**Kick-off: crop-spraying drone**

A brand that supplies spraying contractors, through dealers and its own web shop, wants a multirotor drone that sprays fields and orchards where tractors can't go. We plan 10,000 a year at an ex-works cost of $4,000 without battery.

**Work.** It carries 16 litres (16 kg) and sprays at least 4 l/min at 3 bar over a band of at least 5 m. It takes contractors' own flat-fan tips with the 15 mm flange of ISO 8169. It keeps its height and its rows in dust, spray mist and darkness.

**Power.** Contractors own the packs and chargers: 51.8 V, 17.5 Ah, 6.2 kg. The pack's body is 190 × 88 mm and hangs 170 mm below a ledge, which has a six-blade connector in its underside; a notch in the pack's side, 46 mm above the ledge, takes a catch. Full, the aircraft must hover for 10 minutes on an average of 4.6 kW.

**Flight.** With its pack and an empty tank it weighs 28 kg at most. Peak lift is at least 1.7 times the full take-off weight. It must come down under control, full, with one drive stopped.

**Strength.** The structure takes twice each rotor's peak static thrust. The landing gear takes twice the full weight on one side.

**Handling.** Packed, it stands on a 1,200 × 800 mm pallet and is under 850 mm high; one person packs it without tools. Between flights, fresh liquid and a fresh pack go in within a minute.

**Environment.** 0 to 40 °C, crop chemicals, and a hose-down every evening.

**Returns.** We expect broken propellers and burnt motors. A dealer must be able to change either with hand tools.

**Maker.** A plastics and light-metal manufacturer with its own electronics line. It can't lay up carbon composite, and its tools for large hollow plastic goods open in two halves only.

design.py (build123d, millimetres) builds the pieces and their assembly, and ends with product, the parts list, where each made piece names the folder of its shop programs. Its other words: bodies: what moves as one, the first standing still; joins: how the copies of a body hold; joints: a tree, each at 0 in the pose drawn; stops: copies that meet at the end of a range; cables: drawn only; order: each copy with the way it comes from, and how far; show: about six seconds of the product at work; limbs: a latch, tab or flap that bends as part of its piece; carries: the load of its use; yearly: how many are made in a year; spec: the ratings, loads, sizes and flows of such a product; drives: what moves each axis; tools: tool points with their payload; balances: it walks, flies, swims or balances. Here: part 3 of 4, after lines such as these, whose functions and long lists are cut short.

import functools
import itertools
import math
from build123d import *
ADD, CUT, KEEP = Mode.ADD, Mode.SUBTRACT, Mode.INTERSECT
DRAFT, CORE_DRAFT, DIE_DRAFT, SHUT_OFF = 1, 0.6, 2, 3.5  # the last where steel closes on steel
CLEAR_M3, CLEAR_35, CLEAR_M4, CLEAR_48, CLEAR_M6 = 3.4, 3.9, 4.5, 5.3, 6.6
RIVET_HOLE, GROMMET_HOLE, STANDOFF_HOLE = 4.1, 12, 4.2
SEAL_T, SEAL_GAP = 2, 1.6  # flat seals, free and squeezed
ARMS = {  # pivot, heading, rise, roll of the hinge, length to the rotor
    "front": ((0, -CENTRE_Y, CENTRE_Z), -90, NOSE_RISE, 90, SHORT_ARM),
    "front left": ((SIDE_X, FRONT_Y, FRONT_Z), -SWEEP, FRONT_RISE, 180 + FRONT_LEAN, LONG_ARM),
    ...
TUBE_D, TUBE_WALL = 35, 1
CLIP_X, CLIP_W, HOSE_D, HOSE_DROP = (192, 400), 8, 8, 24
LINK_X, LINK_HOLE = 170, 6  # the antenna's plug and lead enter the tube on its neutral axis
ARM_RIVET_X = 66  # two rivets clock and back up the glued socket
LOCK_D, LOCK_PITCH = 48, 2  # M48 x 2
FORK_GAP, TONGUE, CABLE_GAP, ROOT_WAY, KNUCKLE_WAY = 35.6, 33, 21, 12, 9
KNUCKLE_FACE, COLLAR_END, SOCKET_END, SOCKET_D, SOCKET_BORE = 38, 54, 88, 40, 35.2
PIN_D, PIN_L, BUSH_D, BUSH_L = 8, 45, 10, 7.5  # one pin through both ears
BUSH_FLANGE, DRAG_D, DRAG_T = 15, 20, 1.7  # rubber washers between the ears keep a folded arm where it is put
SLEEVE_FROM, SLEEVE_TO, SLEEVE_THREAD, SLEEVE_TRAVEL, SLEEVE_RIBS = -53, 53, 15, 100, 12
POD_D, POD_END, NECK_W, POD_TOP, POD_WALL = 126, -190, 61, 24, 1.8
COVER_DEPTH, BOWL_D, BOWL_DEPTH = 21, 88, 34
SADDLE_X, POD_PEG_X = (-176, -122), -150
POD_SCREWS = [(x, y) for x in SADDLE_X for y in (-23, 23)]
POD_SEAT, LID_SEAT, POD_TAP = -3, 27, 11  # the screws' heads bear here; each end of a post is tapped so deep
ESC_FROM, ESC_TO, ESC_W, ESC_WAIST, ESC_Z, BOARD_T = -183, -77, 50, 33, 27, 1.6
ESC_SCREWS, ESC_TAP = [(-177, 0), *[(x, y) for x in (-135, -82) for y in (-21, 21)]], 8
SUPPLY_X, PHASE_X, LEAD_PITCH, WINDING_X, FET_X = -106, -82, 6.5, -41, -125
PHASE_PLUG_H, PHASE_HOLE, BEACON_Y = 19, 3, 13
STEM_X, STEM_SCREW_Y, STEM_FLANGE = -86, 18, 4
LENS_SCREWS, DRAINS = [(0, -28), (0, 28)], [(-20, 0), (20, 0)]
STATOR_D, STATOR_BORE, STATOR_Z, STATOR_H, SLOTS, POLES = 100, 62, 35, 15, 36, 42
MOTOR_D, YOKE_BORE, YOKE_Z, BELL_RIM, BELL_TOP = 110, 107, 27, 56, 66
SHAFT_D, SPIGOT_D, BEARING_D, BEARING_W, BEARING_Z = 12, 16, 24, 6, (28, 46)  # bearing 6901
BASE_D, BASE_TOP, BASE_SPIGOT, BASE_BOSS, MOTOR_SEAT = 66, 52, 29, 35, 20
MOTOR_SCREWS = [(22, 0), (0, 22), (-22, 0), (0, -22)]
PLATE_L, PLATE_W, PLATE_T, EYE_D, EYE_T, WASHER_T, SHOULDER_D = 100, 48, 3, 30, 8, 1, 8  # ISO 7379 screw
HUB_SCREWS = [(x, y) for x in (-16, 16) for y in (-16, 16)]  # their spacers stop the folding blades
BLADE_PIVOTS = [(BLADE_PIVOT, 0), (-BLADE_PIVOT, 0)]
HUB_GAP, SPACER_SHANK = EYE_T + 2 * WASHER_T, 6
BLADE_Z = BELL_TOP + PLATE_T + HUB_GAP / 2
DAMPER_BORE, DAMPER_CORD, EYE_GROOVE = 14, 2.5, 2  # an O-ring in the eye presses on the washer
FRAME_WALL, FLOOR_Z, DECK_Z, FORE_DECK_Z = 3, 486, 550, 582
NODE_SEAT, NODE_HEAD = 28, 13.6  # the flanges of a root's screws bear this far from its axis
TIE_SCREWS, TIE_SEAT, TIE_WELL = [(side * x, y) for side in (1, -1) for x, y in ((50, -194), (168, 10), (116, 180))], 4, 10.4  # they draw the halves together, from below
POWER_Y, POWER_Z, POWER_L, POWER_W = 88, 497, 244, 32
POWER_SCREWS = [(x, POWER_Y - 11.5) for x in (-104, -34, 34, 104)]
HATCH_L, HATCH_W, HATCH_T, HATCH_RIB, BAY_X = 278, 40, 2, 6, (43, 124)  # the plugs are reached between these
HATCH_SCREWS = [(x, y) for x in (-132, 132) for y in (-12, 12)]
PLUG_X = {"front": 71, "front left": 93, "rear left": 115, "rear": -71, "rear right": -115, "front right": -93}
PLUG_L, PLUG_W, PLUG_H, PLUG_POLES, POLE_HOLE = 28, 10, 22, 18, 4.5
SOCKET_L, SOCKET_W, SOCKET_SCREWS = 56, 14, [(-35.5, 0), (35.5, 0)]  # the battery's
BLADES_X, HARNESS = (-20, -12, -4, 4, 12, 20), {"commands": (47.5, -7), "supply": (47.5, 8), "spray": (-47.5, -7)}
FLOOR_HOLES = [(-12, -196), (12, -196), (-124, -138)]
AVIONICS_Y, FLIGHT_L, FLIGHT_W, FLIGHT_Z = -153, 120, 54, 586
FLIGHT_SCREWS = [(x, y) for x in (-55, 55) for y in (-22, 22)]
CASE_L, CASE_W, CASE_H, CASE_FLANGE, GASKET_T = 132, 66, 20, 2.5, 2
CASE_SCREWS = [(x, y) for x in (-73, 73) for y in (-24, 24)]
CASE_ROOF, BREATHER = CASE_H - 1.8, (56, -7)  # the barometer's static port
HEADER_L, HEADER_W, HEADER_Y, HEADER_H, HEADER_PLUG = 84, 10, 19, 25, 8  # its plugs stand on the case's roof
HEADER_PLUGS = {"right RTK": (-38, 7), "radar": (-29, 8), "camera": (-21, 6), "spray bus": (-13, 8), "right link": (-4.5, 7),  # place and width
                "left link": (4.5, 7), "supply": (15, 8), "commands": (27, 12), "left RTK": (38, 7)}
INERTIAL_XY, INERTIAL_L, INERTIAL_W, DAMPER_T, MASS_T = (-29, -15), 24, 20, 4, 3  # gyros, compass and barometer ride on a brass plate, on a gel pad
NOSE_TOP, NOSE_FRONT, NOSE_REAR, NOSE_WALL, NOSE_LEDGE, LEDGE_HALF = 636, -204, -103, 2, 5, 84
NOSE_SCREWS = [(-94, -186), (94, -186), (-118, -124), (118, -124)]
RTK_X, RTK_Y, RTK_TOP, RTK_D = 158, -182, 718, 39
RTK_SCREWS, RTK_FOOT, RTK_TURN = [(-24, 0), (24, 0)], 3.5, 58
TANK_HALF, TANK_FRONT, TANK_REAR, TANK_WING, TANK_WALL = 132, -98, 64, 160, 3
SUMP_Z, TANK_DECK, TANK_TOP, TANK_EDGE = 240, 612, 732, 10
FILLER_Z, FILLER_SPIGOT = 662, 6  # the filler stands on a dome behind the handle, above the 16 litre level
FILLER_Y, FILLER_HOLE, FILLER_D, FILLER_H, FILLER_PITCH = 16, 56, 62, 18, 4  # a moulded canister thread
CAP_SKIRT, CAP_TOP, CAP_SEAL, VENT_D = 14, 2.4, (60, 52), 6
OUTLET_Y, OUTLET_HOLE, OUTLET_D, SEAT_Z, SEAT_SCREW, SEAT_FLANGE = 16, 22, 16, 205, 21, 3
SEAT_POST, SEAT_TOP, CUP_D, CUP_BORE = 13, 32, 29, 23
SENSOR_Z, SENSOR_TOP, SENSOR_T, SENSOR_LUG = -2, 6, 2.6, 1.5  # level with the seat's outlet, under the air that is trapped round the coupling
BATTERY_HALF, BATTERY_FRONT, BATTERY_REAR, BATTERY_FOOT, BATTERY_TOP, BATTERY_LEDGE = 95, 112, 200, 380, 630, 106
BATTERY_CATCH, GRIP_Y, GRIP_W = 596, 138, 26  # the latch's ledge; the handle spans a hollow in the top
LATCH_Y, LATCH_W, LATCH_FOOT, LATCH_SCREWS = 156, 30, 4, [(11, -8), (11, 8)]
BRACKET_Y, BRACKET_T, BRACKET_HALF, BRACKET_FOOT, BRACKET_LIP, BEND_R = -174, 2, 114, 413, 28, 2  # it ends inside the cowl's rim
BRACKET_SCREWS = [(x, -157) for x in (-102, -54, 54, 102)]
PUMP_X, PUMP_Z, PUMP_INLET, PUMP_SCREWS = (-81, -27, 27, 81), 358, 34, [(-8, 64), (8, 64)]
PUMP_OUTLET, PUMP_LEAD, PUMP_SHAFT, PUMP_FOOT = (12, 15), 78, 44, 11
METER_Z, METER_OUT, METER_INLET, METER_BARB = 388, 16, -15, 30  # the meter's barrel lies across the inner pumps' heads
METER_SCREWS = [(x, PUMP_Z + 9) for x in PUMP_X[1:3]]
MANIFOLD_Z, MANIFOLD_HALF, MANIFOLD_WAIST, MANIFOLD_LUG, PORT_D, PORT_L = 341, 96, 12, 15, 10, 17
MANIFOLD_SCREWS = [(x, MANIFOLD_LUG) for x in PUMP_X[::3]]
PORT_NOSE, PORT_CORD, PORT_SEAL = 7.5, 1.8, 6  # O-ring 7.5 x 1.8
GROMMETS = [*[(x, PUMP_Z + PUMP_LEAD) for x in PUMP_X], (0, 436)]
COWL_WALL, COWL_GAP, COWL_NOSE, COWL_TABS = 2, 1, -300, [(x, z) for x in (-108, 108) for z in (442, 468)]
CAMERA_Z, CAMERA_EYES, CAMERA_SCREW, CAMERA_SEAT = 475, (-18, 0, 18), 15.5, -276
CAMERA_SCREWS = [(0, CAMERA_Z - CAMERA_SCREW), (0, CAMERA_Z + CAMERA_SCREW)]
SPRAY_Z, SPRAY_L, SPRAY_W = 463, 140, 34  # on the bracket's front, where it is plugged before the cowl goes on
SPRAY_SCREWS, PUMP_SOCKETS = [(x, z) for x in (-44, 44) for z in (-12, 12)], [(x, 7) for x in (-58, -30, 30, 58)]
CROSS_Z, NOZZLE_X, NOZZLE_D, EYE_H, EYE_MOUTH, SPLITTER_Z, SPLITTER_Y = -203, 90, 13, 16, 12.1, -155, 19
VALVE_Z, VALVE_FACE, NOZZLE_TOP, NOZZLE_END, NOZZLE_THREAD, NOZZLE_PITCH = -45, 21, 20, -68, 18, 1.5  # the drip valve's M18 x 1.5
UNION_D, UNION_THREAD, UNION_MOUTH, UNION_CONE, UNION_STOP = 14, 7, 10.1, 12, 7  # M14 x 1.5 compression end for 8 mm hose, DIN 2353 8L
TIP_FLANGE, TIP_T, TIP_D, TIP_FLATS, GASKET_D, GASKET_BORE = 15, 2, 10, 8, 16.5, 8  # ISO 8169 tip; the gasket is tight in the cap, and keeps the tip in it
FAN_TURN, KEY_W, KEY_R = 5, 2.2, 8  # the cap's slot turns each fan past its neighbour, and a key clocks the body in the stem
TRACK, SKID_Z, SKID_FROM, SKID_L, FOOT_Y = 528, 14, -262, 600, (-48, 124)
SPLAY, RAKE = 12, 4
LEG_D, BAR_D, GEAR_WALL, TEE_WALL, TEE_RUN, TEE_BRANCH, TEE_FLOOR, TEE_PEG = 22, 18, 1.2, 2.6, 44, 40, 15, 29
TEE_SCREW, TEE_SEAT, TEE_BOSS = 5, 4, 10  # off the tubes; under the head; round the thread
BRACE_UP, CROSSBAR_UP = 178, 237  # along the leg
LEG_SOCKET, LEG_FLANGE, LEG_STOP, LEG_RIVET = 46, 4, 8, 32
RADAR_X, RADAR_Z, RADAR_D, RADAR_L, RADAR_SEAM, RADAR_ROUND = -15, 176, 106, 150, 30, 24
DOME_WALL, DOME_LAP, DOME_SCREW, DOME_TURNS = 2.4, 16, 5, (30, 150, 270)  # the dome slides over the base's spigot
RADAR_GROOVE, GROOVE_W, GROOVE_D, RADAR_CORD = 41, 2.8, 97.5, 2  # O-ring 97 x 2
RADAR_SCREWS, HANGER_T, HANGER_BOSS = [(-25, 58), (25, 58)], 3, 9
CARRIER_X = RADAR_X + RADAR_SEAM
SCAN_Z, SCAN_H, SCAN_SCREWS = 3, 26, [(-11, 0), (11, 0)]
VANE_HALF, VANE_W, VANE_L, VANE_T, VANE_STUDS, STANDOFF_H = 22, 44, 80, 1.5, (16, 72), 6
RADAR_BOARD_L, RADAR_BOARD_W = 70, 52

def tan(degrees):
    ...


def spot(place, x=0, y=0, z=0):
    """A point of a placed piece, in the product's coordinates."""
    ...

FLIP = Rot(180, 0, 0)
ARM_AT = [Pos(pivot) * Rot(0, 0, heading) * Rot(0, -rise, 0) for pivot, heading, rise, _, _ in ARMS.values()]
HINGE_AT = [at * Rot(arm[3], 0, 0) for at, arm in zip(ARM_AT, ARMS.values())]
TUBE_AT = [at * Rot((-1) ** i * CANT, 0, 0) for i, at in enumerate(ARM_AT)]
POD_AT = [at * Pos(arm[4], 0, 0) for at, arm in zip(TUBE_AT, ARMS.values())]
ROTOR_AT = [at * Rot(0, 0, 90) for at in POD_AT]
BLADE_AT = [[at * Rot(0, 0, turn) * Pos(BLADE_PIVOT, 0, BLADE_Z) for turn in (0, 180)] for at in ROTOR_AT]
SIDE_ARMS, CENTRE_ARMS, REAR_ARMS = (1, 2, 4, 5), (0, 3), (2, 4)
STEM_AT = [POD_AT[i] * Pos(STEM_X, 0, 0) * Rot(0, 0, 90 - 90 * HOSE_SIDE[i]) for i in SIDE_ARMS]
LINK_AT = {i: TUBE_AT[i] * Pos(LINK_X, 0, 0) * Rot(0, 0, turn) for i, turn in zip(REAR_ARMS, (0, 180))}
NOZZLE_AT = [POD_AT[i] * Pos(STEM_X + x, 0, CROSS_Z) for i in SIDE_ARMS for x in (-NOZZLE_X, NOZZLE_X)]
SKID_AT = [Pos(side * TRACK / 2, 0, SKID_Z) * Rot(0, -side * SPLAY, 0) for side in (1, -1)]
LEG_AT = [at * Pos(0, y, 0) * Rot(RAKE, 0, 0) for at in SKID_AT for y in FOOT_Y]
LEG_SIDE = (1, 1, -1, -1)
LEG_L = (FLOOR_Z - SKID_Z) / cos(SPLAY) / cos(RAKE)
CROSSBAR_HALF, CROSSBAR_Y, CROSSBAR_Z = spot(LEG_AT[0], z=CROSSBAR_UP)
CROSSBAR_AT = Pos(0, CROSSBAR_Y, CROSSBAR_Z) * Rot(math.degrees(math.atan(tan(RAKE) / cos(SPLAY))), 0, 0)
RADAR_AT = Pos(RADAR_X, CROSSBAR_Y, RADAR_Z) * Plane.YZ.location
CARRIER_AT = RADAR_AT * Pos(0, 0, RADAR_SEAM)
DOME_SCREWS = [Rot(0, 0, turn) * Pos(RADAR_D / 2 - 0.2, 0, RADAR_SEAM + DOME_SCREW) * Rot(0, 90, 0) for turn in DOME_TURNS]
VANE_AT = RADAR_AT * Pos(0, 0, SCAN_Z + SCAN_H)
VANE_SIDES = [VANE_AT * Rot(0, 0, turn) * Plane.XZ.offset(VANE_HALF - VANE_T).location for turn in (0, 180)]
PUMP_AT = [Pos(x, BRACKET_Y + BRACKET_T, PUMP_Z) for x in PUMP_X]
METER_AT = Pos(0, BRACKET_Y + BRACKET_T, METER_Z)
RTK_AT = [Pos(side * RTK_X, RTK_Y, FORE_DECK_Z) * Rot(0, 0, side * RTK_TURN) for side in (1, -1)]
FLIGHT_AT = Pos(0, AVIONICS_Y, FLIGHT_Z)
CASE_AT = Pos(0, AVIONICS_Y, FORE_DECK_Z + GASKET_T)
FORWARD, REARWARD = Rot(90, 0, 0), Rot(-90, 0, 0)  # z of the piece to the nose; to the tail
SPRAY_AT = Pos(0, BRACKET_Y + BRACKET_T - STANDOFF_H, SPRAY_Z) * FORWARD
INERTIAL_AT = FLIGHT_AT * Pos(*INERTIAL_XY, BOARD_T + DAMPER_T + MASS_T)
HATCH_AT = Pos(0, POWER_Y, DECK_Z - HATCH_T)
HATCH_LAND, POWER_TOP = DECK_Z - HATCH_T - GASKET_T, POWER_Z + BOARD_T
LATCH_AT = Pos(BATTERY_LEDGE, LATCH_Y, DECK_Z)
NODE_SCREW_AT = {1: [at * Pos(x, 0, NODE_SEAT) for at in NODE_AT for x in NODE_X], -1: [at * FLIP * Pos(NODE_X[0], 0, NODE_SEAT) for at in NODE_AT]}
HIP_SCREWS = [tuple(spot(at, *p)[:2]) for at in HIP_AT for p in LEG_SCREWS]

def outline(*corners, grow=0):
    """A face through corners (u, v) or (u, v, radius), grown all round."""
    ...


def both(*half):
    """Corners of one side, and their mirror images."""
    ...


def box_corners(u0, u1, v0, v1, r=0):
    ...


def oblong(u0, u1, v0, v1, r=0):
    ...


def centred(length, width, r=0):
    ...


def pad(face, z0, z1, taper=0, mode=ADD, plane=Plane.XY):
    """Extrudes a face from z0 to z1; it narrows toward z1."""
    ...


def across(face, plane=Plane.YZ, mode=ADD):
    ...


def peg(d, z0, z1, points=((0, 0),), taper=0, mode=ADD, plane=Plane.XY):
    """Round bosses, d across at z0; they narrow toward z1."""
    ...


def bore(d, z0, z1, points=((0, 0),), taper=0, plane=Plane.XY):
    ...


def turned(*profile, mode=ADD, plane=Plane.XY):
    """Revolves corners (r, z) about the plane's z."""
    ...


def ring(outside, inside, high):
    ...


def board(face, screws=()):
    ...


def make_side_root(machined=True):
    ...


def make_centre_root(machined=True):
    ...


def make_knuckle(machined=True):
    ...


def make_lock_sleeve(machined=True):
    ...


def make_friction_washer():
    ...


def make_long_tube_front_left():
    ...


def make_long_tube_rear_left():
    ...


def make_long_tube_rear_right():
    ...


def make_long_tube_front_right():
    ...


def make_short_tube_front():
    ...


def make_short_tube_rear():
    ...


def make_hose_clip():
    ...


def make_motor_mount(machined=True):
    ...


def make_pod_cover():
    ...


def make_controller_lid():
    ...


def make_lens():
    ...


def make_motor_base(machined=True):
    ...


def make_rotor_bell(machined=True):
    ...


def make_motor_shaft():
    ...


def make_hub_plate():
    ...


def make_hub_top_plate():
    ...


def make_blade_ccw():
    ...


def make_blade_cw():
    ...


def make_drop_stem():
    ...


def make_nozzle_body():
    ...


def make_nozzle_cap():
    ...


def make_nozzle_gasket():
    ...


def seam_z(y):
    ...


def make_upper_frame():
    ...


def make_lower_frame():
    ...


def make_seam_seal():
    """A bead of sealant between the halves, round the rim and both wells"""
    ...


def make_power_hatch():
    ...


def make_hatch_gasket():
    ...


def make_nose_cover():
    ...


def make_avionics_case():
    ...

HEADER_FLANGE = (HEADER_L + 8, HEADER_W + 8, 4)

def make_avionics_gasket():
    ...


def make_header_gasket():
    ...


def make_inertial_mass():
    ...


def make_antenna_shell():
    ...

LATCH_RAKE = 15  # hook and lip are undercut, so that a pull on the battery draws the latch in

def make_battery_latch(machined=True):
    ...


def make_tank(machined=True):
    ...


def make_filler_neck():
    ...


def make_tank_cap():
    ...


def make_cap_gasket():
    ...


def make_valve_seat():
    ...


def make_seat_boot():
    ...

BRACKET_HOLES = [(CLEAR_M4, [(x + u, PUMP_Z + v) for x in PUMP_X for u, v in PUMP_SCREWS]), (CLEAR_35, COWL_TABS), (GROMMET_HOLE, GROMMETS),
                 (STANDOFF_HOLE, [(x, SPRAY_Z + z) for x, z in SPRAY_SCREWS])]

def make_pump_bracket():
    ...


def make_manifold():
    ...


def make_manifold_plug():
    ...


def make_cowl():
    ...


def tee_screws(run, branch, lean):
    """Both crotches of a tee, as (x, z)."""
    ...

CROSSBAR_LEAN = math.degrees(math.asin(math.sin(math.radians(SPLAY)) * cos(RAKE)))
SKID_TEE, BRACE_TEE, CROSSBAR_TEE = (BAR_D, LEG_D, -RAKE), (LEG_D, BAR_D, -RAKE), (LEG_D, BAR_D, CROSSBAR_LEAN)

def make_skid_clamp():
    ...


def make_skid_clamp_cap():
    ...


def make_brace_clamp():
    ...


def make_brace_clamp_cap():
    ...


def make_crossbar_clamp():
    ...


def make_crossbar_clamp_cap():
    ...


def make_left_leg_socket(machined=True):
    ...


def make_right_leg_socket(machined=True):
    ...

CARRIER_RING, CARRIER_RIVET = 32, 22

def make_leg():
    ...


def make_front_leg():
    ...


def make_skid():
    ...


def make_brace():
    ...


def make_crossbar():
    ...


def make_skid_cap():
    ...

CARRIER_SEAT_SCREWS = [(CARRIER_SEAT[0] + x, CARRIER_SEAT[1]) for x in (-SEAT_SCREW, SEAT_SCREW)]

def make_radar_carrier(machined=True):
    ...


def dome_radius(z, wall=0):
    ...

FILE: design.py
def make_radar_base(machined=True):
    r, end = RADAR_D / 2, RADAR_SEAM + DOME_LAP
    foot, tip = (dome_radius(z, DOME_WALL + 0.1) for z in (RADAR_SEAM, end))
    with BuildPart() as hanger:
        pad(outline(*both((36, 36), (31, 65, 6), (14, 62, 8), (9, 56, 6))), RADAR_SEAM, RADAR_SEAM - HANGER_T, DIE_DRAFT)
        peg(9, RADAR_SEAM, RADAR_SEAM - HANGER_BOSS, RADAR_SCREWS, DIE_DRAFT)
    with BuildPart() as room:
        turned((0, SCAN_Z), (21, SCAN_Z), (22, 2), (r - 8, 2, RADAR_ROUND - 6), (r - 6.6, end), (0, end))
        for turn in DOME_TURNS:  # the dome's screws end blind in these, to keep water out
            pad(Rot(0, 0, turn) * oblong(r - 12.5, r, -3, 3, 2), RADAR_SEAM + DOME_SCREW + 4, 0, -DRAFT, CUT)
    with BuildPart() as base:
        turned((0, 0), (r - 1, 0, RADAR_ROUND), (r, RADAR_SEAM), (foot, RADAR_SEAM), (tip, end - 1), (tip - 0.5, end), (0, end))
        add(hanger.part)
        add(room.part, mode=CUT)
        bore(6, 0, SCAN_Z, taper=-3.8)
        bore(CLEAR_M3, 0, SCAN_Z, SCAN_SCREWS, -3)
        if machined:
            turned(*box_corners(GROOVE_D / 2, r, RADAR_GROOVE, RADAR_GROOVE + GROOVE_W), mode=CUT)
            bore(4, RADAR_SEAM, RADAR_SEAM - HANGER_BOSS, RADAR_SCREWS)  # M4
            for at in DOME_SCREWS:
                turned((0, 0), (1.5, 0), (1.5, -9), (1.25, -9), (1.25, -10), (0, -10.75), mode=CUT, plane=Plane(at))  # M3
    return base.part


def make_radar_dome(machined=True):
    mouth, roof = dome_radius(RADAR_SEAM, DOME_WALL), RADAR_L - DOME_WALL
    with BuildPart() as dome:
        turned((mouth + 0.6, RADAR_SEAM), (RADAR_D / 2, RADAR_SEAM), (dome_radius(RADAR_L), RADAR_L, RADAR_ROUND), (0, RADAR_L),
               (0, roof), (dome_radius(roof, DOME_WALL), roof, RADAR_ROUND - DOME_WALL), (dome_radius(RADAR_SEAM + 1.5, DOME_WALL), RADAR_SEAM + 1.5))
        if machined:
            for at in DOME_SCREWS:
                turned((0, 1), (4.36, 1), (CLEAR_M3 / 2, CLEAR_M3 / 2 - 3.36), (CLEAR_M3 / 2, -4), (0, -4), mode=CUT, plane=Plane(at))  # countersunk for ISO 10642
    return dome.part


def make_antenna_bracket():
    inner = VANE_HALF - VANE_T
    with BuildPart() as bracket:
        pad(outline(*both((VANE_HALF, 0, BEND_R + VANE_T), (VANE_HALF, VANE_L), (inner, VANE_L), (inner, VANE_T, BEND_R))), -VANE_W / 2, VANE_W / 2, plane=Plane.YZ)
        bore(CLEAR_M3, 0, VANE_T, SCAN_SCREWS)
        bore(8, 0, VANE_T)
        bore(STANDOFF_HOLE, -VANE_HALF, VANE_HALF, [(0, z) for z in VANE_STUDS], plane=Plane.XZ)
    return bracket.part


# Circuit boards

def make_speed_controller():
    wide, waist, (rear, front) = ESC_W / 2, ESC_WAIST / 2, SADDLE_X
    side = [(ESC_FROM, waist, 3), (rear + 7, waist, 2), (rear + 7, wide, 2), (front - 7, wide, 2), (front - 7, waist, 5), (front + 7, waist, 5), (front + 7, wide, 2), (ESC_TO, wide, 3)]
    with BuildPart() as part:
        add(board(outline(*side, *[(x, -y, r) for x, y, r in side[::-1]]), ESC_SCREWS))  # notched round the lid's posts
        bore(POLE_HOLE, 0, BOARD_T, [(SUPPLY_X, k * PLUG_POLES / 2) for k in (-1, 1)])
        bore(PHASE_HOLE, 0, BOARD_T, [(PHASE_X, k * LEAD_PITCH) for k in (-1, 0, 1)])
    return part.part


def make_power_board():
    with BuildPart() as part:
        add(board(centred(POWER_L, POWER_W, 3), [(x, y - POWER_Y) for x, y in POWER_SCREWS]))
        bore(POLE_HOLE, 0, BOARD_T, [(x, 0) for x in BLADES_X] + [(x, side * PLUG_POLES / 2) for x in PLUG_X.values() for side in (-1, 1)])
    return part.part


def make_flight_controller():
    return board(centred(FLIGHT_L, FLIGHT_W, 3), FLIGHT_SCREWS)


def make_inertial_board():
    return board(centred(INERTIAL_L, INERTIAL_W, 2))


def make_spray_board():
    return board(centred(SPRAY_L, SPRAY_W, 3), SPRAY_SCREWS)


RADAR_BOARD_Z = sum(VANE_STUDS) / 2


def make_radar_board():
    return board(centred(RADAR_BOARD_W, RADAR_BOARD_L, 3), [(0, z - RADAR_BOARD_Z) for z in VANE_STUDS])


# Bought units

def make_stator():
    with BuildPart() as stator:
        with BuildSketch(Plane.XY.offset(STATOR_Z)):
            Circle(STATOR_D / 2)
            Circle(STATOR_BORE / 2, mode=CUT)
            with PolarLocations(STATOR_D / 2, SLOTS):
                Rectangle(4, 2, mode=CUT)
        extrude(amount=STATOR_H)
        turned((36, STATOR_Z - 3.5, 2.5), (47, STATOR_Z - 3.5, 2.5), (47, STATOR_Z + STATOR_H + 3.5, 2.5), (36, STATOR_Z + STATOR_H + 3.5, 2.5))  # windings
    return stator.part

def make_magnet_ring():
    with BuildPart() as rotor:
        peg(MOTOR_D, YOKE_Z, BELL_RIM)
        bore(YOKE_BORE, YOKE_Z, BELL_RIM)
        with BuildSketch(Plane.XY.offset(STATOR_Z)):
            with PolarLocations(STATOR_D / 2 + 2.2, POLES):
                Rectangle(3.4, 6)
        extrude(amount=STATOR_H)
    return rotor.part


def make_beacon():
    with BuildPart() as beacon:
        peg(26, 0, -2)
        turned((0, -2), (6, -2), (6, -8, 5), (0, -8))
    return beacon.part


def make_thermal_pad():
    with BuildPart() as gap_pad:
        pad(centred(18, 30), 0, ESC_Z - POD_TOP + 0.5)  # the board squeezes it by 0.5
    return gap_pad.part


def make_link_antenna():
    with BuildPart() as antenna:
        peg(TUBE_D + 5, -7, 7, plane=Plane.YZ)
        turned((0, -10), (6.5, -10), (6.5, -40), (5, -44), (4, -108, 3), (0, -108))
        bore(TUBE_D, -7, 7, plane=Plane.YZ)
        across(oblong(-TUBE_D, 0, -TUBE_D / 2, TUBE_D), mode=CUT)  # an open saddle, laid on from the side
        peg(LINK_HOLE - 0.2, -TUBE_D / 2 - 1, 2 - TUBE_D / 2, plane=Plane.XZ)  # the lead leaves by this spigot
    return antenna.part


def make_rtk_antenna():
    with BuildPart() as antenna:
        turned((0, 0), (RTK_D / 2 - 2.05, 0), (RTK_D / 2 - 2.2, 12), (5, 12), (5, 70), (13.5, 70), (13.5, 128), (0, 128))
    return antenna.part


def make_splitter():
    with BuildPart() as splitter:
        peg(14, -20, 20, plane=Plane.YZ)
        peg(13.6, 0, 20)
        pad(oblong(-5, 5, -17, 0, 2), 1.5, 4, plane=Plane.XZ)
        bore(HOSE_D, -20, 20, plane=Plane.YZ)
        bore(HOSE_D + 0.1, 0, 20)
        bore(3.2, 0, 5, [(0, -12)], plane=Plane.XZ)
    return splitter.part


def make_drip_valve():
    with BuildPart() as valve:
        turned((NOZZLE_THREAD / 2, -7), (11, -7), (11, 6, 2), (7, 6), (7, 12, 2), (0, 12), (0, 0), (NOZZLE_THREAD / 2, 0))
        peg(3, -7, 3, [tuple(spot(Rot(0, 0, a), 10.8)[:2]) for a in range(20, 360, 45)])
    return valve.part


def make_hose_nut():
    with BuildPart() as nut:
        with BuildSketch(Plane.XY.offset(-UNION_THREAD)):
            RegularPolygon(8.5, 6, major_radius=False)
        extrude(amount=UNION_THREAD + 2)
        peg(16, 2, 6, taper=25)
        bore(UNION_D, -UNION_THREAD, 1)
        peg(UNION_MOUTH + 2 * tan(UNION_CONE), 1, -3.5, taper=UNION_CONE)  # ferrule
        bore(HOSE_D + 0.1, -3.5, 6, taper=-2)
    return nut.part


def make_spray_tip():
    with BuildPart() as tip:
        turned((0, 0), (TIP_D / 2, 0), (TIP_D / 2, -10, 2), (0, -10))
        pad(centred(TIP_FLANGE, TIP_FLATS), 0, -10, mode=KEEP)
        peg(TIP_FLANGE, 0, -TIP_T)
        turned((0, 0), (2.5, 0), (2.5, -5), (0.5, -7), (0.5, -10), (0, -10), mode=CUT)
        across(outline((0, -8), (1.2, -11), (-1.2, -11)), mode=CUT)
    return tip.part


def spigot(plane):
    """A port that plugs into the manifold, with a nose for its O-ring."""
    peg(PORT_D, 0, PORT_SEAL - 1.2, plane=plane)
    peg(PORT_NOSE, 0, PORT_SEAL + 3, plane=plane)
    bore(PORT_NOSE - 2, -14, PORT_SEAL + 3, plane=plane)


PUMP_TAPS = [*[((x, 0, z), (x, PUMP_FOOT, z)) for x, z in PUMP_SCREWS], tuple((0, y, METER_SCREWS[0][1] - PUMP_Z) for y in (0, 11.5)),
             tuple((0, PUMP_INLET + MANIFOLD_LUG, z) for z in (0, 10))]  # M4: in the lug, and in the head's front and underside


def make_pump():
    with BuildPart() as pump:
        pad(outline(*both((24, 0, 14), (24, PUMP_SHAFT + 24, 23))), 0, 40)
        fillet(pump.edges().group_by(Axis.Z)[0], 4)
        pad(outline(*both((9, 39), (14, PUMP_SCREWS[0][1] + 5, 4))), 0, -PUMP_FOOT, plane=Plane.XZ)  # it hangs by this lug
        turned((0, 40), (21, 40), (21, 112, 4), (0, 112), plane=Plane((0, PUMP_SHAFT, 0)))
        spigot(Plane((0, PUMP_INLET, 0), z_dir=(0, 0, -1)))
        peg(13.6, 40, 54, [PUMP_OUTLET])
        bore(HOSE_D + 0.1, 38, 54, [PUMP_OUTLET])
        turned((0, 16), (3.03, 16), (3.03, 21.9), (11, 21.9), (11, 32.1), (3.03, 32.1), (3.03, 55), (12.5, 55), (12.5, 95), (3.03, 95), (3.03, 112), (0, 112), mode=CUT, plane=Plane((0, PUMP_SHAFT, 0)))
        for start, end in PUMP_TAPS:
            bore(4, 0, math.dist(start, end), plane=Plane(start, z_dir=Vector(end) - start))
    return pump.part


def make_pump_rotor():
    with BuildPart() as rotor:
        peg(6, 17, 111.5)
        peg(24, 56, 94)
        peg(17, 22, 32, [(1.5, 0)])  # eccentric
    return rotor.part


def make_flow_meter():
    port = Plane((0, PUMP_INLET - PORT_L, MANIFOLD_Z - METER_Z), z_dir=(0, 1, 0))
    elbow, screws = -METER_OUT - port.origin.Y, [(x, z - METER_Z) for x, z in METER_SCREWS]
    with BuildPart() as meter:
        turned((0, -26), (12, -26, 4), (12, 26, 4), (0, 26), plane=Plane.YZ.shift_origin((0, -METER_OUT, 0)))
        pad(oblong(-18, 18, -8, 8, 3), 0, METER_OUT, plane=Plane.XZ)  # electronics
        for x, z in screws:
            with BuildSketch(Plane.XZ):
                SlotCenterPoint((x * 0.7, z / 2), (x, z), 11)
            extrude(amount=2)
        turned((0, 0), (4.5, 0), (4.5, 8 - METER_BARB), (5.2, 8 - METER_BARB), (4.3, -METER_BARB), (0, -METER_BARB), plane=Plane((METER_INLET, -METER_OUT, 0)))  # barb for hose 12 x 9
        peg(12, 0, port.origin.Z, [(0, -METER_OUT)])
        turned((0, elbow - 9), (7, elbow - 9, 2.5), (7, 0), (0, 0), plane=port)
        spigot(port)
        bore(PORT_NOSE - 2, elbow - 2, 0, plane=port)
        bore(6.5, 2, port.origin.Z - 4, [(0, -METER_OUT), (METER_INLET, -METER_OUT)])
        bore(8, METER_INLET - 4, 4, [(-METER_OUT, 0)], plane=Plane.YZ)
        bore(CLEAR_M4, 0, 2, screws, plane=Plane.XZ)
    return meter.part


def make_outlet_valve():
    with BuildPart() as valve:
        turned((5, -29), (OUTLET_D / 2 - 1, -29), (OUTLET_D / 2 - 0.1, -27), (OUTLET_D / 2 - 0.1, -4), (17, -4), (17, 0), (OUTLET_HOLE / 2 - 0.1, 0), (10, 45), (0, 45), (0, 42), (5, 42))
        for plane in (Plane.XZ, Plane.YZ):
            across(oblong(-2.5, 2.5, 5, 36), plane, CUT)  # windows of the strainer
    return valve.part


def make_vent_valve():
    r = VENT_D / 2 + 0.1
    with BuildPart() as valve:
        turned((2, CAP_TOP + 1), (4.5, CAP_TOP + 1), (4.5, CAP_TOP), (r, CAP_TOP), (r, 0), (r + 0.6, 0), (r - 0.3, -2), (1.9, -8), (1.3, -8), (2, -2))
    return valve.part


def make_level_sensor():
    face = CARRIER_X - SEAT_FLANGE
    with BuildPart() as sensor:  # it looks through the seat's wall; its lug lies under one of the seat's screws
        pad(oblong(face, -7, -CUP_D / 2 - 0.1 - SENSOR_T, -CUP_D / 2 - 0.1), SENSOR_Z, SENSOR_TOP)
        pad(oblong(-SEAT_SCREW - 4.5, -CUP_D / 2 - 0.1, -4.5, SENSOR_TOP, 2), face, face - SENSOR_LUG, plane=Plane.YZ)
        bore(CLEAR_35, face, face - SENSOR_LUG, [(-SEAT_SCREW, 0)], plane=Plane.YZ)
    return sensor.part


def make_camera():
    with BuildPart() as camera:
        pad(centred(20, 2 * CAMERA_SCREW + 8, 8), -2, 0)
        pad(centred(52, 24, 3), -22, 0)
        peg(14, 0, CAMERA_SEAT - COWL_NOSE, [(x, 0) for x in CAMERA_EYES])
        bore(3.2, -2, 0, [(0, -CAMERA_SCREW), (0, CAMERA_SCREW)])
    return camera.part


def make_radar_stator():
    with BuildPart() as stator:
        turned((2.5, 0), (20, 0), (20, 7), (17, 7), (17, 18), (5, 18), (5, SCAN_H - 1), (2.5, SCAN_H - 1))
        bore(3, 0, 6.5, SCAN_SCREWS)
    return stator.part


def make_radar_rotor():
    with BuildPart() as rotor:
        turned((17.4, 7.5), (20, 7.5), (20, SCAN_H, 1), (5.03, SCAN_H), (5.03, 18.1), (17.4, 18.1))
        bore(3, SCAN_H - 7.5, SCAN_H, SCAN_SCREWS)
    return rotor.part


def make_battery():
    with BuildPart() as hollow:
        pad(oblong(GRIP_Y - 36, GRIP_Y + 36, BATTERY_TOP - 36, BATTERY_TOP + 30, 22), -50, 50, plane=Plane.YZ)
        across(oblong(GRIP_Y - GRIP_W / 2, GRIP_Y + GRIP_W / 2, BATTERY_TOP - 10, BATTERY_TOP + 2, 4), mode=CUT)
    with BuildPart() as battery:
        pad(outline(*both((BATTERY_LEDGE, DECK_Z), (BATTERY_LEDGE, BATTERY_TOP, 32))), -TANK_REAR - 6, -BATTERY_REAR - 2, plane=Plane.XZ)
        fillet([e for e in battery.edges() if e.center().Z > DECK_Z + 1 and e.bounding_box().size.Y < 1], 16)
        add(hollow.part, mode=CUT)
        pad(oblong(-BATTERY_HALF, BATTERY_HALF, BATTERY_FRONT, BATTERY_REAR, 8), BATTERY_FOOT, DECK_Z)
        chamfer(battery.edges().group_by(Axis.Z)[0], 4)
        peg(14, BATTERY_TOP - 1, BATTERY_TOP + 1, [(-68, GRIP_Y)])  # power button
        notch = outline((BATTERY_LEDGE, BATTERY_CATCH), (BATTERY_LEDGE, BATTERY_TOP), (BATTERY_LEDGE - 6, BATTERY_TOP), (BATTERY_LEDGE - 6, BATTERY_CATCH - 6 * tan(LATCH_RAKE)))
        pad(notch, -LATCH_Y - LATCH_W / 2 - 2, -LATCH_Y + LATCH_W / 2 + 2, mode=CUT, plane=Plane.XZ)
        for x in BLADES_X:
            pad(oblong(x - 0.8, x + 0.8, POWER_Y - 5.5, POWER_Y + 5.5), DECK_Z, DECK_Z + 16, mode=CUT)
    return battery.part


def make_battery_socket():
    high, land = DECK_Z - POWER_TOP, HATCH_LAND - POWER_TOP
    with BuildPart() as socket:
        pad(centred(SOCKET_L, SOCKET_W, 2), 0, high - 0.5)
        pad(centred(SOCKET_L + 8, SOCKET_W + 8, 4), land - 3, land)  # its flange seals under the hatch
        pad(centred(2 * BAY_X[0] - 1, 14, 6.5), land - 3, land)
        peg(8, land - 10, land, SOCKET_SCREWS)
        bore(3, land - 8, land, SOCKET_SCREWS)
        for x in BLADES_X:
            pad(outline(*both((5, 1), (5, high + 14, 2))), x - 0.75, x + 0.75, plane=Plane.YZ)
    return socket.part


def keyed_plug(length, width, high):
    """A board socket with its plug in it."""
    with BuildPart() as plug:
        pad(outline(*both((width / 2, -length / 2), (width / 2, length / 2 - 2.5), (width / 2 - 2.5, length / 2))), 0, high)
    return plug.part


def make_arm_plug():
    return keyed_plug(PLUG_L, PLUG_W, PLUG_H)


def make_phase_plug():
    return keyed_plug(20, 8, PHASE_PLUG_H)


def make_damper_pad():
    with BuildPart() as gel:
        pad(centred(INERTIAL_L, INERTIAL_W), 0, DAMPER_T)
    return gel.part


def make_breather():
    with BuildPart() as membrane:
        peg(8, -0.3, 0)
    return membrane.part


def make_avionics_header():
    flange, top = FORE_DECK_Z + CASE_ROOF - FLIGHT_Z - BOARD_T, HEADER_H - HEADER_PLUG
    with BuildPart() as header:
        pad(centred(HEADER_L, HEADER_W, 2), 0, top)
        pad(centred(*HEADER_FLANGE), flange - 2, flange)
        for x, width in HEADER_PLUGS.values():
            pad(Pos(x, 0) * centred(width, 8, 2), top, HEADER_H)
    return header.part


def make_grommet():
    with BuildPart() as grommet:
        turned((4, -2), (8, -2, 1), (8, 0), (GROMMET_HOLE / 2, 0), (GROMMET_HOLE / 2, BRACKET_T), (8, BRACKET_T), (8, BRACKET_T + 2, 1), (4, BRACKET_T + 2))
    return grommet.part


def make_cable_seal():
    with BuildPart() as seal:
        turned((2, -4), (3.5, -4), (5, -1.5), (5, 0), (3.4, 0), (3.4, SCAN_Z - 0.2), (2, SCAN_Z - 0.2))
    return seal.part


def make_hinge_bush():
    with BuildPart() as bush:
        turned((PIN_D / 2 + 0.02, 1), (BUSH_FLANGE / 2, 1), (BUSH_FLANGE / 2, 0), (BUSH_D / 2 + 0.02, 0), (BUSH_D / 2 + 0.02, 1 - BUSH_L), (PIN_D / 2 + 0.02, 1 - BUSH_L))
    return bush.part


def make_hinge_pin():
    r, end = PIN_D / 2 + 0.007, PIN_L / 2  # fit m6
    with BuildPart() as pin:
        turned((0, -end), (r - 0.3, -end), (r, 0.8 - end), (r, end - 0.8), (r - 0.3, end), (0, end))
    return pin.part


def make_hub_spacer():
    shank = SPACER_SHANK / 2 + 0.04
    with BuildPart() as spacer:
        turned((2.15, 0.2 - PLATE_T), (shank - 0.3, 0.2 - PLATE_T), (shank, 0.6 - PLATE_T), (shank, 0), (4, 0), (4, HUB_GAP), (2.15, HUB_GAP))
    return spacer.part


def make_blade_screw():
    with BuildPart() as screw:
        turned((0, -11), (3, -11), (3, -2.6), (2.3, -2.6), (2.3, 0), (SHOULDER_D / 2 - 0.015, 0), (SHOULDER_D / 2 - 0.015, 16), (6.5, 16), (6.5, 21), (6, 21.5), (0, 21.5))
        with BuildSketch(Plane.XY.offset(21.5)):
            RegularPolygon(2, 6, major_radius=False)
        extrude(amount=-3.3, mode=CUT)
    return screw.part


def make_blade_nut():
    with BuildPart() as nut:
        with BuildSketch():
            RegularPolygon(5, 6, major_radius=False)
        extrude(amount=5.2)
        peg(9.4, 5.2, 7, taper=21)
        bore(6, 0, 7)
    return nut.part


def make_rivet(grip=4.9):
    with BuildPart() as rivet:
        turned((0, 1.7), (2.2, 1.5), (4.2, 0.6), (4.2, 0), (2, 0), (2, -grip), (2.9, -grip - 1.1), (2.2, -grip - 3.6), (0, -grip - 3.6))
    return rivet.part


def socket_screw(d, length, head, high, key, crown=None):
    with BuildPart() as screw:
        top = [(head / 2, 0.15 * high), (0.45 * head, 0.4 * high), (crown / 2, high)] if crown else [(head / 2, 0.9 * high), (0.45 * head, high)]
        turned((0, -length), (0.39 * d, -length), (d / 2, 0.12 * d - length), (d / 2, 0), (head / 2, 0), *top, (0, high))
        with BuildSketch(Plane.XY.offset(high)):
            RegularPolygon(key / 2, 6, major_radius=False)
        extrude(amount=-0.55 * high, mode=CUT)
    return screw.part


def make_root_screw():
    with BuildPart() as screw:
        add(socket_screw(6, 16, 10, 3.3, 4, 5))
        turned((4, 0), (NODE_HEAD / 2, 0), (NODE_HEAD / 2, 1.2, 0.5), (4, 1.2))
    return screw.part


def countersunk_screw(length):
    with BuildPart() as screw:
        turned((0, 0), (3.36, 0), (1.5, -1.86), (1.5, 0.3 - length), (1.2, -length), (0, -length))
        with BuildSketch():
            RegularPolygon(1, 6, major_radius=False)
        extrude(amount=-1.3, mode=CUT)
    return screw.part


def tapping_screw(d, length):
    with BuildPart() as screw:
        turned((0, -length), (0.1 * d, -length), (d / 2, 0.8 * d - length), (d / 2, 0), (0.95 * d, 0), (0.95 * d, 0.48 * d), (0.64 * d, 0.83 * d), (0, 0.83 * d))
        with BuildSketch(Plane.XY.offset(0.83 * d)):
            Rectangle(d, 0.2 * d)
            Rectangle(0.2 * d, d)
        extrude(amount=-0.45 * d, mode=CUT)
    return screw.part


def each(places, points, z=0, turn=Location()):
    """A place at every point (x, y) of every given place."""
    return [at * Pos(x, y, z) * turn for at in places for x, y in points]


ALONG_X = Plane.YZ.location
HERE, FRONT_VIEW = [Location()], [FORWARD]
HOSE_ROLL = {1: 0, 2: 40, 4: -40, 5: 0}  # on the rear arms the hose passes behind the antenna
HINGE_ENDS = [at * turn for at in HINGE_AT for turn in (Location(), FLIP)]
SKID_TEE_AT = [at * Pos(0, y, 0) * Rot(0, 0, 90) for at in SKID_AT for y in FOOT_Y]
BRACE_AT = [LEG_AT[k] * Pos(0, 0, BRACE_UP) * Rot(-RAKE - 90, 0, 0) for k in (0, 2)]
BRACE_TEE_AT = [at * Plane((0, 0, BRACE_UP), x_dir=(0, 0, end), z_dir=(0, end, 0)).location for at, end in zip(LEG_AT, (1, -1, 1, -1))]
CROSSBAR_TEE_AT = [CROSSBAR_AT * Rot(0, 0, turn) * Pos(CROSSBAR_HALF, 0, 0) * Rot(0, -90 - CROSSBAR_LEAN, 0) for turn in (0, 180)]
SOCKET_AT = [at * Pos(0, 0, LEG_L) for at in LEG_AT]
TEE_SCREW_AT = [at * FORWARD * Pos(x, z, TEE_SEAT) for places, tee in ((SKID_TEE_AT, SKID_TEE), (BRACE_TEE_AT, BRACE_TEE), (CROSSBAR_TEE_AT, CROSSBAR_TEE)) for at in places for x, z in tee_screws(*tee)]
RIVET_AT = [at * Pos(side * (LEG_D / 2 + 3.05), 0, -LEG_RIVET) * Rot(0, side * 90, 0) for at, side in zip(SOCKET_AT, LEG_SIDE)]
RIVET_AT += [CROSSBAR_AT * Pos(CARRIER_X + CARRIER_RIVET, -BAR_D / 2 - 3.32, 0) * FORWARD]
ARM_RIVET_AT = [at * Pos(ARM_RIVET_X, 0, 0) * side * Pos(0, 0, SOCKET_D / 2) for at in HINGE_AT for side in (FORWARD, REARWARD)]
RADAR_BOARD_AT = [at * Pos(0, RADAR_BOARD_Z, STANDOFF_H) for at in VANE_SIDES]
STUDS = [(0, z) for z in VANE_STUDS]
MANIFOLD_AT = Pos(0, BRACKET_Y + BRACKET_T + PUMP_INLET, MANIFOLD_Z)

if __name__ == "__main__":
    def copies(piece, places, shift=Location()):
        return [at * shift * piece for at in places]

    m3x6, m3x8 = (socket_screw(3, length, 5.5, 3, 2.5) for length in (6, 8))
    m4x12, m4x25 = (socket_screw(4, length, 7, 4, 3) for length in (12, 25))
    small_screw, cover_screw, large_screw = tapping_screw(2.9, 9.5), tapping_screw(3.5, 13), tapping_screw(4.8, 19)
    bearing_places = [at * Pos(0, 0, z) for at in POD_AT for z in BEARING_Z]
    assembly = Compound(children=[
        Location() * make_lower_frame(),  # Lower frame-1
        Location() * make_upper_frame(),  # Upper frame-1
        *copies(make_root_screw(), NODE_SCREW_AT[1] + NODE_SCREW_AT[-1]),  # Root screw
        *copies(large_screw, [Pos(x, y, seam_z(y) - TIE_SEAT) * FLIP for x, y in TIE_SCREWS]),  # Frame screw
        Location() * make_seam_seal(),  # Seam seal-1
        Pos(0, POWER_Y, POWER_Z) * make_power_board(),  # Power board-1
        *copies(small_screw, each(HERE, POWER_SCREWS, POWER_TOP)),  # Power board screw
        Pos(0, POWER_Y, POWER_TOP) * make_battery_socket(),  # Battery socket-1
        *copies(make_arm_plug(), [Pos(x, POWER_Y, POWER_TOP) for x in PLUG_X.values()] + each(POD_AT, [(SUPPLY_X, 0)], ESC_Z, Rot(0, 180, 0))),  # Arm plug
        HATCH_AT * Pos(0, 0, -GASKET_T) * make_hatch_gasket(),  # Hatch gasket-1
        HATCH_AT * make_power_hatch(),  # Power hatch-1
        *copies(cover_screw, each([HATCH_AT], HATCH_SCREWS, HATCH_T)),  # Hatch screw
        *copies(countersunk_screw(10), each([HATCH_AT], SOCKET_SCREWS, HATCH_T)),  # Socket screw
        *copies(make_grommet(), each(HERE, FLOOR_HOLES, FLOOR_Z) + each(FRONT_VIEW, GROMMETS, -BRACKET_Y - BRACKET_T)),  # Grommet
        FLIGHT_AT * make_flight_controller(),  # Flight controller-1
        FLIGHT_AT * Pos(0, HEADER_Y, BOARD_T) * make_avionics_header(),  # Avionics header-1
        INERTIAL_AT * Pos(0, 0, -MASS_T - DAMPER_T) * make_damper_pad(),  # Damper pad-1
        INERTIAL_AT * Pos(0, 0, -MASS_T) * make_inertial_mass(),  # Inertial mass-1
        INERTIAL_AT * make_inertial_board(),  # Inertial board-1
        CASE_AT * Pos(0, HEADER_Y, CASE_ROOF - GASKET_T) * make_header_gasket(),  # Header gasket-1
        CASE_AT * Pos(*BREATHER, CASE_ROOF) * make_breather(),  # Breather-1
        *copies(small_screw, each([FLIGHT_AT], FLIGHT_SCREWS, BOARD_T)),  # Flight controller screw
        CASE_AT * Pos(0, 0, -GASKET_T) * make_avionics_gasket(),  # Avionics gasket-1
        CASE_AT * make_avionics_case(),  # Avionics case-1
        *copies(cover_screw, each([CASE_AT], CASE_SCREWS, CASE_FLANGE)),  # Case screw
        Location() * make_nose_cover(),  # Nose cover-1
        *copies(cover_screw, each(HERE, NOSE_SCREWS, FORE_DECK_Z + NOSE_WALL)),  # Nose screw
        *copies(make_rtk_antenna(), RTK_AT),  # RTK antenna
        *copies(make_antenna_shell(), RTK_AT),  # Antenna shell
        *copies(cover_screw, each(RTK_AT, RTK_SCREWS, RTK_FOOT)),  # Antenna screw
        LATCH_AT * make_battery_latch(),  # Battery latch-1
        *copies(cover_screw, each([LATCH_AT], LATCH_SCREWS, LATCH_FOOT - 0.05)),  # Latch screw
        Location() * make_battery(),  # Battery-1

        *copies(make_side_root(), [HINGE_AT[i] for i in SIDE_ARMS]),  # Side root
        *copies(make_centre_root(), [HINGE_AT[i] for i in CENTRE_ARMS]),  # Centre root
        *copies(make_knuckle(), HINGE_AT),  # Knuckle
        *copies(make_hinge_bush(), HINGE_ENDS, Pos(0, 0, TONGUE / 2)),  # Hinge bush
        *copies(make_friction_washer(), HINGE_ENDS, Pos(0, 0, TONGUE / 2)),  # Friction washer
        *copies(make_hinge_pin(), HINGE_AT),  # Hinge pin
        *copies(make_lock_sleeve(), HINGE_AT),  # Lock sleeve
        TUBE_AT[0] * make_short_tube_front(),  # Short tube front-1
        TUBE_AT[1] * make_long_tube_front_left(),  # Long tube front left-1
        TUBE_AT[2] * make_long_tube_rear_left(),  # Long tube rear left-1
        TUBE_AT[3] * make_short_tube_rear(),  # Short tube rear-1
        TUBE_AT[4] * make_long_tube_rear_right(),  # Long tube rear right-1
        TUBE_AT[5] * make_long_tube_front_right(),  # Long tube front right-1
        *copies(make_rivet((SOCKET_D - TUBE_D) / 2 + TUBE_WALL + 0.15), ARM_RIVET_AT),  # Arm rivet
        *copies(make_hose_clip(), [ARM_AT[i] * Pos(x, 0, 0) * Rot(HOSE_ROLL[i], 0, 0) for i in SIDE_ARMS for x in CLIP_X], ALONG_X),  # Hose clip
        *copies(make_link_antenna(), LINK_AT.values()),  # Link antenna

        *copies(make_motor_mount(), POD_AT),  # Motor mount
        *copies(make_pod_cover(), POD_AT),  # Pod cover
        *copies(make_controller_lid(), POD_AT),  # Controller lid
        *copies(m4x12, each(POD_AT, POD_SCREWS, POD_SEAT, FLIP)),  # Pod screw
        *copies(m4x12, each(POD_AT, POD_SCREWS, LID_SEAT)),  # Lid screw
        *copies(make_speed_controller(), POD_AT, Pos(0, 0, ESC_Z)),  # Speed controller
        *copies(make_phase_plug(), each(POD_AT, [(PHASE_X, 0)], ESC_Z, FLIP)),  # Phase plug
        *copies(make_thermal_pad(), POD_AT, Pos(FET_X, 0, POD_TOP)),  # Thermal pad
        *copies(m3x8, each(POD_AT, ESC_SCREWS, ESC_Z + BOARD_T)),  # Controller screw
        POD_AT[0] * Pos(0, 0, -BOWL_DEPTH) * make_lens(),  # Lens-1
        POD_AT[0] * Pos(0, 0, -BOWL_DEPTH) * make_beacon(),  # Beacon-1
        *copies(small_screw, each(POD_AT[:1], LENS_SCREWS, -BOWL_DEPTH - 2, FLIP)),  # Lens screw

        *copies(make_motor_base(), POD_AT),  # Motor base
        *copies(m4x12, each(POD_AT, MOTOR_SCREWS, MOTOR_SEAT, FLIP)),  # Motor screw
        *copies(make_stator(), POD_AT),  # Stator
        *copies(ring(BEARING_D, 15.86, BEARING_W), bearing_places),  # Bearing outer ring
        *copies(ring(15.8, SHAFT_D, BEARING_W), bearing_places),  # Bearing inner ring
        *copies(ring(15, SHAFT_D, BEARING_Z[1] - BEARING_Z[0] - BEARING_W), POD_AT, Pos(0, 0, BEARING_Z[0] + BEARING_W)),  # Bearing spacer
        *copies(make_magnet_ring(), ROTOR_AT),  # Magnet ring
        *copies(make_rotor_bell(), ROTOR_AT),  # Rotor bell
        *copies(make_motor_shaft(), ROTOR_AT),  # Motor shaft
        *copies(ring(15, 5.3, 1.2), ROTOR_AT, Pos(0, 0, BEARING_Z[0] - 1.2)),  # Shaft washer
        *copies(socket_screw(5, 10, 9.5, 2.75, 3, 3.8), ROTOR_AT, Pos(0, 0, BEARING_Z[0] - 1.2) * FLIP),  # Shaft screw
        *copies(make_hub_plate(), ROTOR_AT, Pos(0, 0, BELL_TOP)),  # Hub plate
        *copies(make_hub_top_plate(), ROTOR_AT, Pos(0, 0, BLADE_Z + HUB_GAP / 2)),  # Hub top plate
        *copies(make_hub_spacer(), each(ROTOR_AT, HUB_SCREWS, BELL_TOP + PLATE_T)),  # Hub spacer
        *copies(m4x25, each(ROTOR_AT, HUB_SCREWS, BELL_TOP + 2 * PLATE_T + HUB_GAP)),  # Hub screw
        *copies(make_blade_ccw(), sum(BLADE_AT[0::2], [])),  # Blade CCW
        *copies(make_blade_cw(), sum(BLADE_AT[1::2], [])),  # Blade CW
        *copies(ring(26, 8.4, WASHER_T), [at * Pos(0, 0, z) for pair in BLADE_AT for z in (-EYE_T / 2 - WASHER_T, EYE_T / 2) for at in pair]),  # Blade washer
        *copies(Torus((DAMPER_BORE + DAMPER_CORD) / 2, DAMPER_CORD / 2), sum(BLADE_AT, []), Pos(0, 0, (EYE_T - EYE_GROOVE) / 2)),  # Blade damper
        *copies(make_blade_screw(), each(ROTOR_AT, BLADE_PIVOTS, BELL_TOP)),  # Blade screw
        *copies(ring(12, 6.4, 1.6), each(ROTOR_AT, BLADE_PIVOTS, BELL_TOP, FLIP)),  # Blade nut washer
        *copies(make_blade_nut(), each(ROTOR_AT, BLADE_PIVOTS, BELL_TOP - 1.6, FLIP)),  # Blade nut

        *copies(make_drop_stem(), STEM_AT),  # Drop stem
        *copies(cover_screw, each(STEM_AT, [(0, -STEM_SCREW_Y), (0, STEM_SCREW_Y)], -COVER_DEPTH - STEM_FLANGE, FLIP)),  # Stem screw
        *copies(make_splitter(), STEM_AT, Pos(0, SPLITTER_Y, SPLITTER_Z)),  # Splitter
        *copies(small_screw, STEM_AT, Pos(0, SPLITTER_Y - 1.5, SPLITTER_Z - 12) * REARWARD),  # Splitter screw

        *copies(make_nozzle_body(), NOZZLE_AT),  # Nozzle body
        *copies(make_hose_nut(), NOZZLE_AT, Pos(0, 0, NOZZLE_TOP)),  # Hose nut
        *copies(make_drip_valve(), NOZZLE_AT, Pos(VALVE_FACE, 0, VALVE_Z) * ALONG_X),  # Drip valve
        *copies(make_nozzle_gasket(), NOZZLE_AT, Pos(0, 0, NOZZLE_END - SEAL_GAP)),  # Nozzle gasket
        *copies(make_spray_tip(), NOZZLE_AT, Pos(0, 0, NOZZLE_END - SEAL_GAP) * Rot(0, 0, FAN_TURN)),  # Spray tip
        *copies(make_nozzle_cap(), NOZZLE_AT, Pos(0, 0, NOZZLE_END)),  # Nozzle cap

        Location() * make_tank(),  # Tank-1
        Pos(0, FILLER_Y, FILLER_Z) * make_filler_neck(),  # Filler neck-1
        Pos(0, FILLER_Y, FILLER_Z + FILLER_H + SEAL_GAP - SEAL_T) * make_cap_gasket(),  # Cap gasket-1
        Pos(0, FILLER_Y, FILLER_Z + FILLER_H + SEAL_GAP) * make_tank_cap(),  # Tank cap-1
        Pos(0, FILLER_Y, FILLER_Z + FILLER_H + SEAL_GAP) * make_vent_valve(),  # Vent valve-1
        Pos(0, OUTLET_Y, SUMP_Z) * make_outlet_valve(),  # Outlet valve-1
        Pos(0, OUTLET_Y, SEAT_Z) * make_valve_seat(),  # Valve seat-1
        Pos(0, OUTLET_Y, SEAT_Z) * make_seat_boot(),  # Seat boot-1
        Pos(0, OUTLET_Y, SEAT_Z) * make_level_sensor(),  # Level sensor-1
        *copies(cover_screw, [CARRIER_AT * Pos(*p, -SEAT_FLANGE - lug) * FLIP for p, lug in zip(CARRIER_SEAT_SCREWS, (SENSOR_LUG, 0))]),  # Seat screw
        Location() * make_pump_bracket(),  # Pump bracket-1
        *copies(cover_screw, each(HERE, BRACKET_SCREWS, FLOOR_Z - BRACKET_T, FLIP)),  # Bracket screw
        *copies(make_pump(), PUMP_AT),  # Pump
        *copies(make_pump_rotor(), PUMP_AT, Pos(0, PUMP_SHAFT, 0)),  # Pump rotor
        *copies(m4x12, each(FRONT_VIEW, BRACKET_HOLES[0][1] + METER_SCREWS, -BRACKET_Y)),  # Pump screw
        *copies(Torus((PORT_NOSE + PORT_CORD) / 2, PORT_CORD / 2), each(PUMP_AT, [(0, PUMP_INLET)], -PORT_SEAL) + [MANIFOLD_AT * FORWARD * Pos(0, 0, PORT_L - PORT_SEAL)]),  # Port seal
        MANIFOLD_AT * make_manifold(),  # Manifold-1
        *copies(make_manifold_plug(), [MANIFOLD_AT * Rot(0, turn, 0) for turn in (90, -90)], Pos(0, 0, MANIFOLD_HALF)),  # Manifold plug
        *copies(m4x25, each([MANIFOLD_AT], MANIFOLD_SCREWS, 0, FLIP)),  # Manifold screw
        METER_AT * make_flow_meter(),  # Flow meter-1
        Location() * make_cowl(),  # Cowl-1
        *copies(cover_screw, each(FRONT_VIEW, COWL_TABS, -BRACKET_Y - BRACKET_T, FLIP)),  # Cowl screw
        Pos(0, CAMERA_SEAT, CAMERA_Z) * FORWARD * make_camera(),  # Camera-1
        *copies(small_screw, each(FRONT_VIEW, CAMERA_SCREWS, -CAMERA_SEAT - 2, FLIP)),  # Camera screw
        SPRAY_AT * make_spray_board(),  # Spray board-1
        *copies(m3x6, each([SPRAY_AT], SPRAY_SCREWS, BOARD_T)),  # Spray board screw

        *copies(make_front_leg(), LEG_AT[0::2]),  # Front leg
        *copies(make_leg(), LEG_AT[1::2]),  # Leg
        *copies(make_skid(), SKID_AT, Pos(0, SKID_FROM, 0) * REARWARD),  # Skid
        *copies(make_skid_cap(), [at * end for at in SKID_AT for end in (Pos(0, SKID_FROM, 0) * REARWARD, Pos(0, SKID_FROM + SKID_L, 0) * FORWARD)]),  # Skid cap
        *copies(make_skid_clamp(), SKID_TEE_AT),  # Skid clamp
        *copies(make_skid_clamp_cap(), SKID_TEE_AT),  # Skid clamp cap
        *copies(make_brace(), BRACE_AT),  # Brace
        *copies(make_brace_clamp(), BRACE_TEE_AT),  # Brace clamp
        *copies(make_brace_clamp_cap(), BRACE_TEE_AT),  # Brace clamp cap
        CROSSBAR_AT * ALONG_X * make_crossbar(),  # Crossbar-1
        *copies(make_crossbar_clamp(), CROSSBAR_TEE_AT),  # Crossbar clamp
        *copies(make_crossbar_clamp_cap(), CROSSBAR_TEE_AT),  # Crossbar clamp cap
        *copies(cover_screw, TEE_SCREW_AT),  # Clamp screw
        *copies(make_left_leg_socket(), SOCKET_AT[:2]),  # Left leg socket
        *copies(make_right_leg_socket(), SOCKET_AT[2:]),  # Right leg socket
        *copies(make_rivet(), RIVET_AT),  # Rivet
        *copies(large_screw, each(HERE, HIP_SCREWS, FLOOR_Z - LEG_FLANGE, FLIP)),  # Leg screw

        CARRIER_AT * make_radar_carrier(),  # Radar carrier-1
        RADAR_AT * make_radar_base(),  # Radar base-1
        *copies(m4x12, each([CARRIER_AT], RADAR_SCREWS, 3)),  # Radar screw
        RADAR_AT * Pos(0, 0, RADAR_GROOVE + GROOVE_W / 2) * Torus((97 + RADAR_CORD) / 2, RADAR_CORD / 2),  # Radar seal-1
        RADAR_AT * make_radar_dome(),  # Radar dome-1
        *copies(countersunk_screw(8), [RADAR_AT * at for at in DOME_SCREWS]),  # Dome screw
        RADAR_AT * Pos(0, 0, SCAN_Z) * make_radar_stator(),  # Radar stator-1
        RADAR_AT * Pos(0, 0, SCAN_Z) * make_radar_rotor(),  # Radar rotor-1
        RADAR_AT * make_cable_seal(),  # Cable seal-1
        *copies(m3x8, each([RADAR_AT], SCAN_SCREWS, 0, FLIP)),  # Radar stator screw
        *copies(m3x8, each([VANE_AT], SCAN_SCREWS, VANE_T)),  # Radar motor screw
        VANE_AT * make_antenna_bracket(),  # Antenna bracket-1
        *copies(ring(STANDOFF_HOLE, 3, STANDOFF_H), each(VANE_SIDES, STUDS) + each([SPRAY_AT], SPRAY_SCREWS, -STANDOFF_H)),  # Standoff
        *copies(make_radar_board(), RADAR_BOARD_AT),  # Radar board
        *copies(m3x6, each(VANE_SIDES, STUDS, STANDOFF_H + BOARD_T)),  # Radar board screw
    ])


# The product

UP, DOWN, LEFT, RIGHT, FORE, AFT = [0, 0, 1], [0, 0, -1], [1, 0, 0], [-1, 0, 0], [0, -1, 0], [0, 1, 0]
NYLON, CASTING, BLACK, PAINT = "PA6-GF30", "aluminium A380", "#24272c plastic", "#2c3038 paint"
ORANGE, PALE = "#d8431c plastic", "#b9bab4 plastic"
MOTOR = "frameless brushless outrunner motor 10015, 75 KV, 2400 W, 58.8 V"
PUMP = "brushless motor 52 V 25 W with driver for 30 to 75 V and diaphragm pump head, 1.5 l/min, 5 bar, push-in outlet 8, IP67"
SCANNER = "brushless hollow-shaft gimbal motor 4008, 24 V 5 W, with CAN driver, encoder and four-way slip ring for 1000 rpm"
TUBES = [f"{'Long' if i in SIDE_ARMS else 'Short'} tube {name}" for i, name in enumerate(ARMS)]
UNSCREWED = 360 * SLEEVE_TRAVEL / LOCK_PITCH  # eight turns free the sleeve, which then slides back: one screw travel


def made(name, material, finish, **more):
    return {name: {"folder": name.lower().replace(" ", "_"), "material": material, "finish": finish, **more}}


def bought(name, sold_as, material, finish, grams, **more):
    return {name: {"bought": sold_as, "material": material, "finish": finish, "grams": grams, **more}}


def standard(sold_as, *names):
    return {name: {"bought": sold_as, "material": "stainless steel 304", "finish": "blackened steel"} for name in names}


def thread(male, d, pitch, start, end):
    return {"male": male, "d": d, "pitch": pitch, "from": list(start), "to": list(end)}


def tapped(d, pitch, points, z0, z1):
    return [thread(False, d, pitch, (*p, z0), (*p, z1)) for p in points]


def nth(name, k=0, count=1):
    """The k-th set of so many copies of a piece."""
    return [f"{name}-{k * count + n + 1}" for n in range(count)]


def one(name, k=0):
    return nth(name, k)[0]
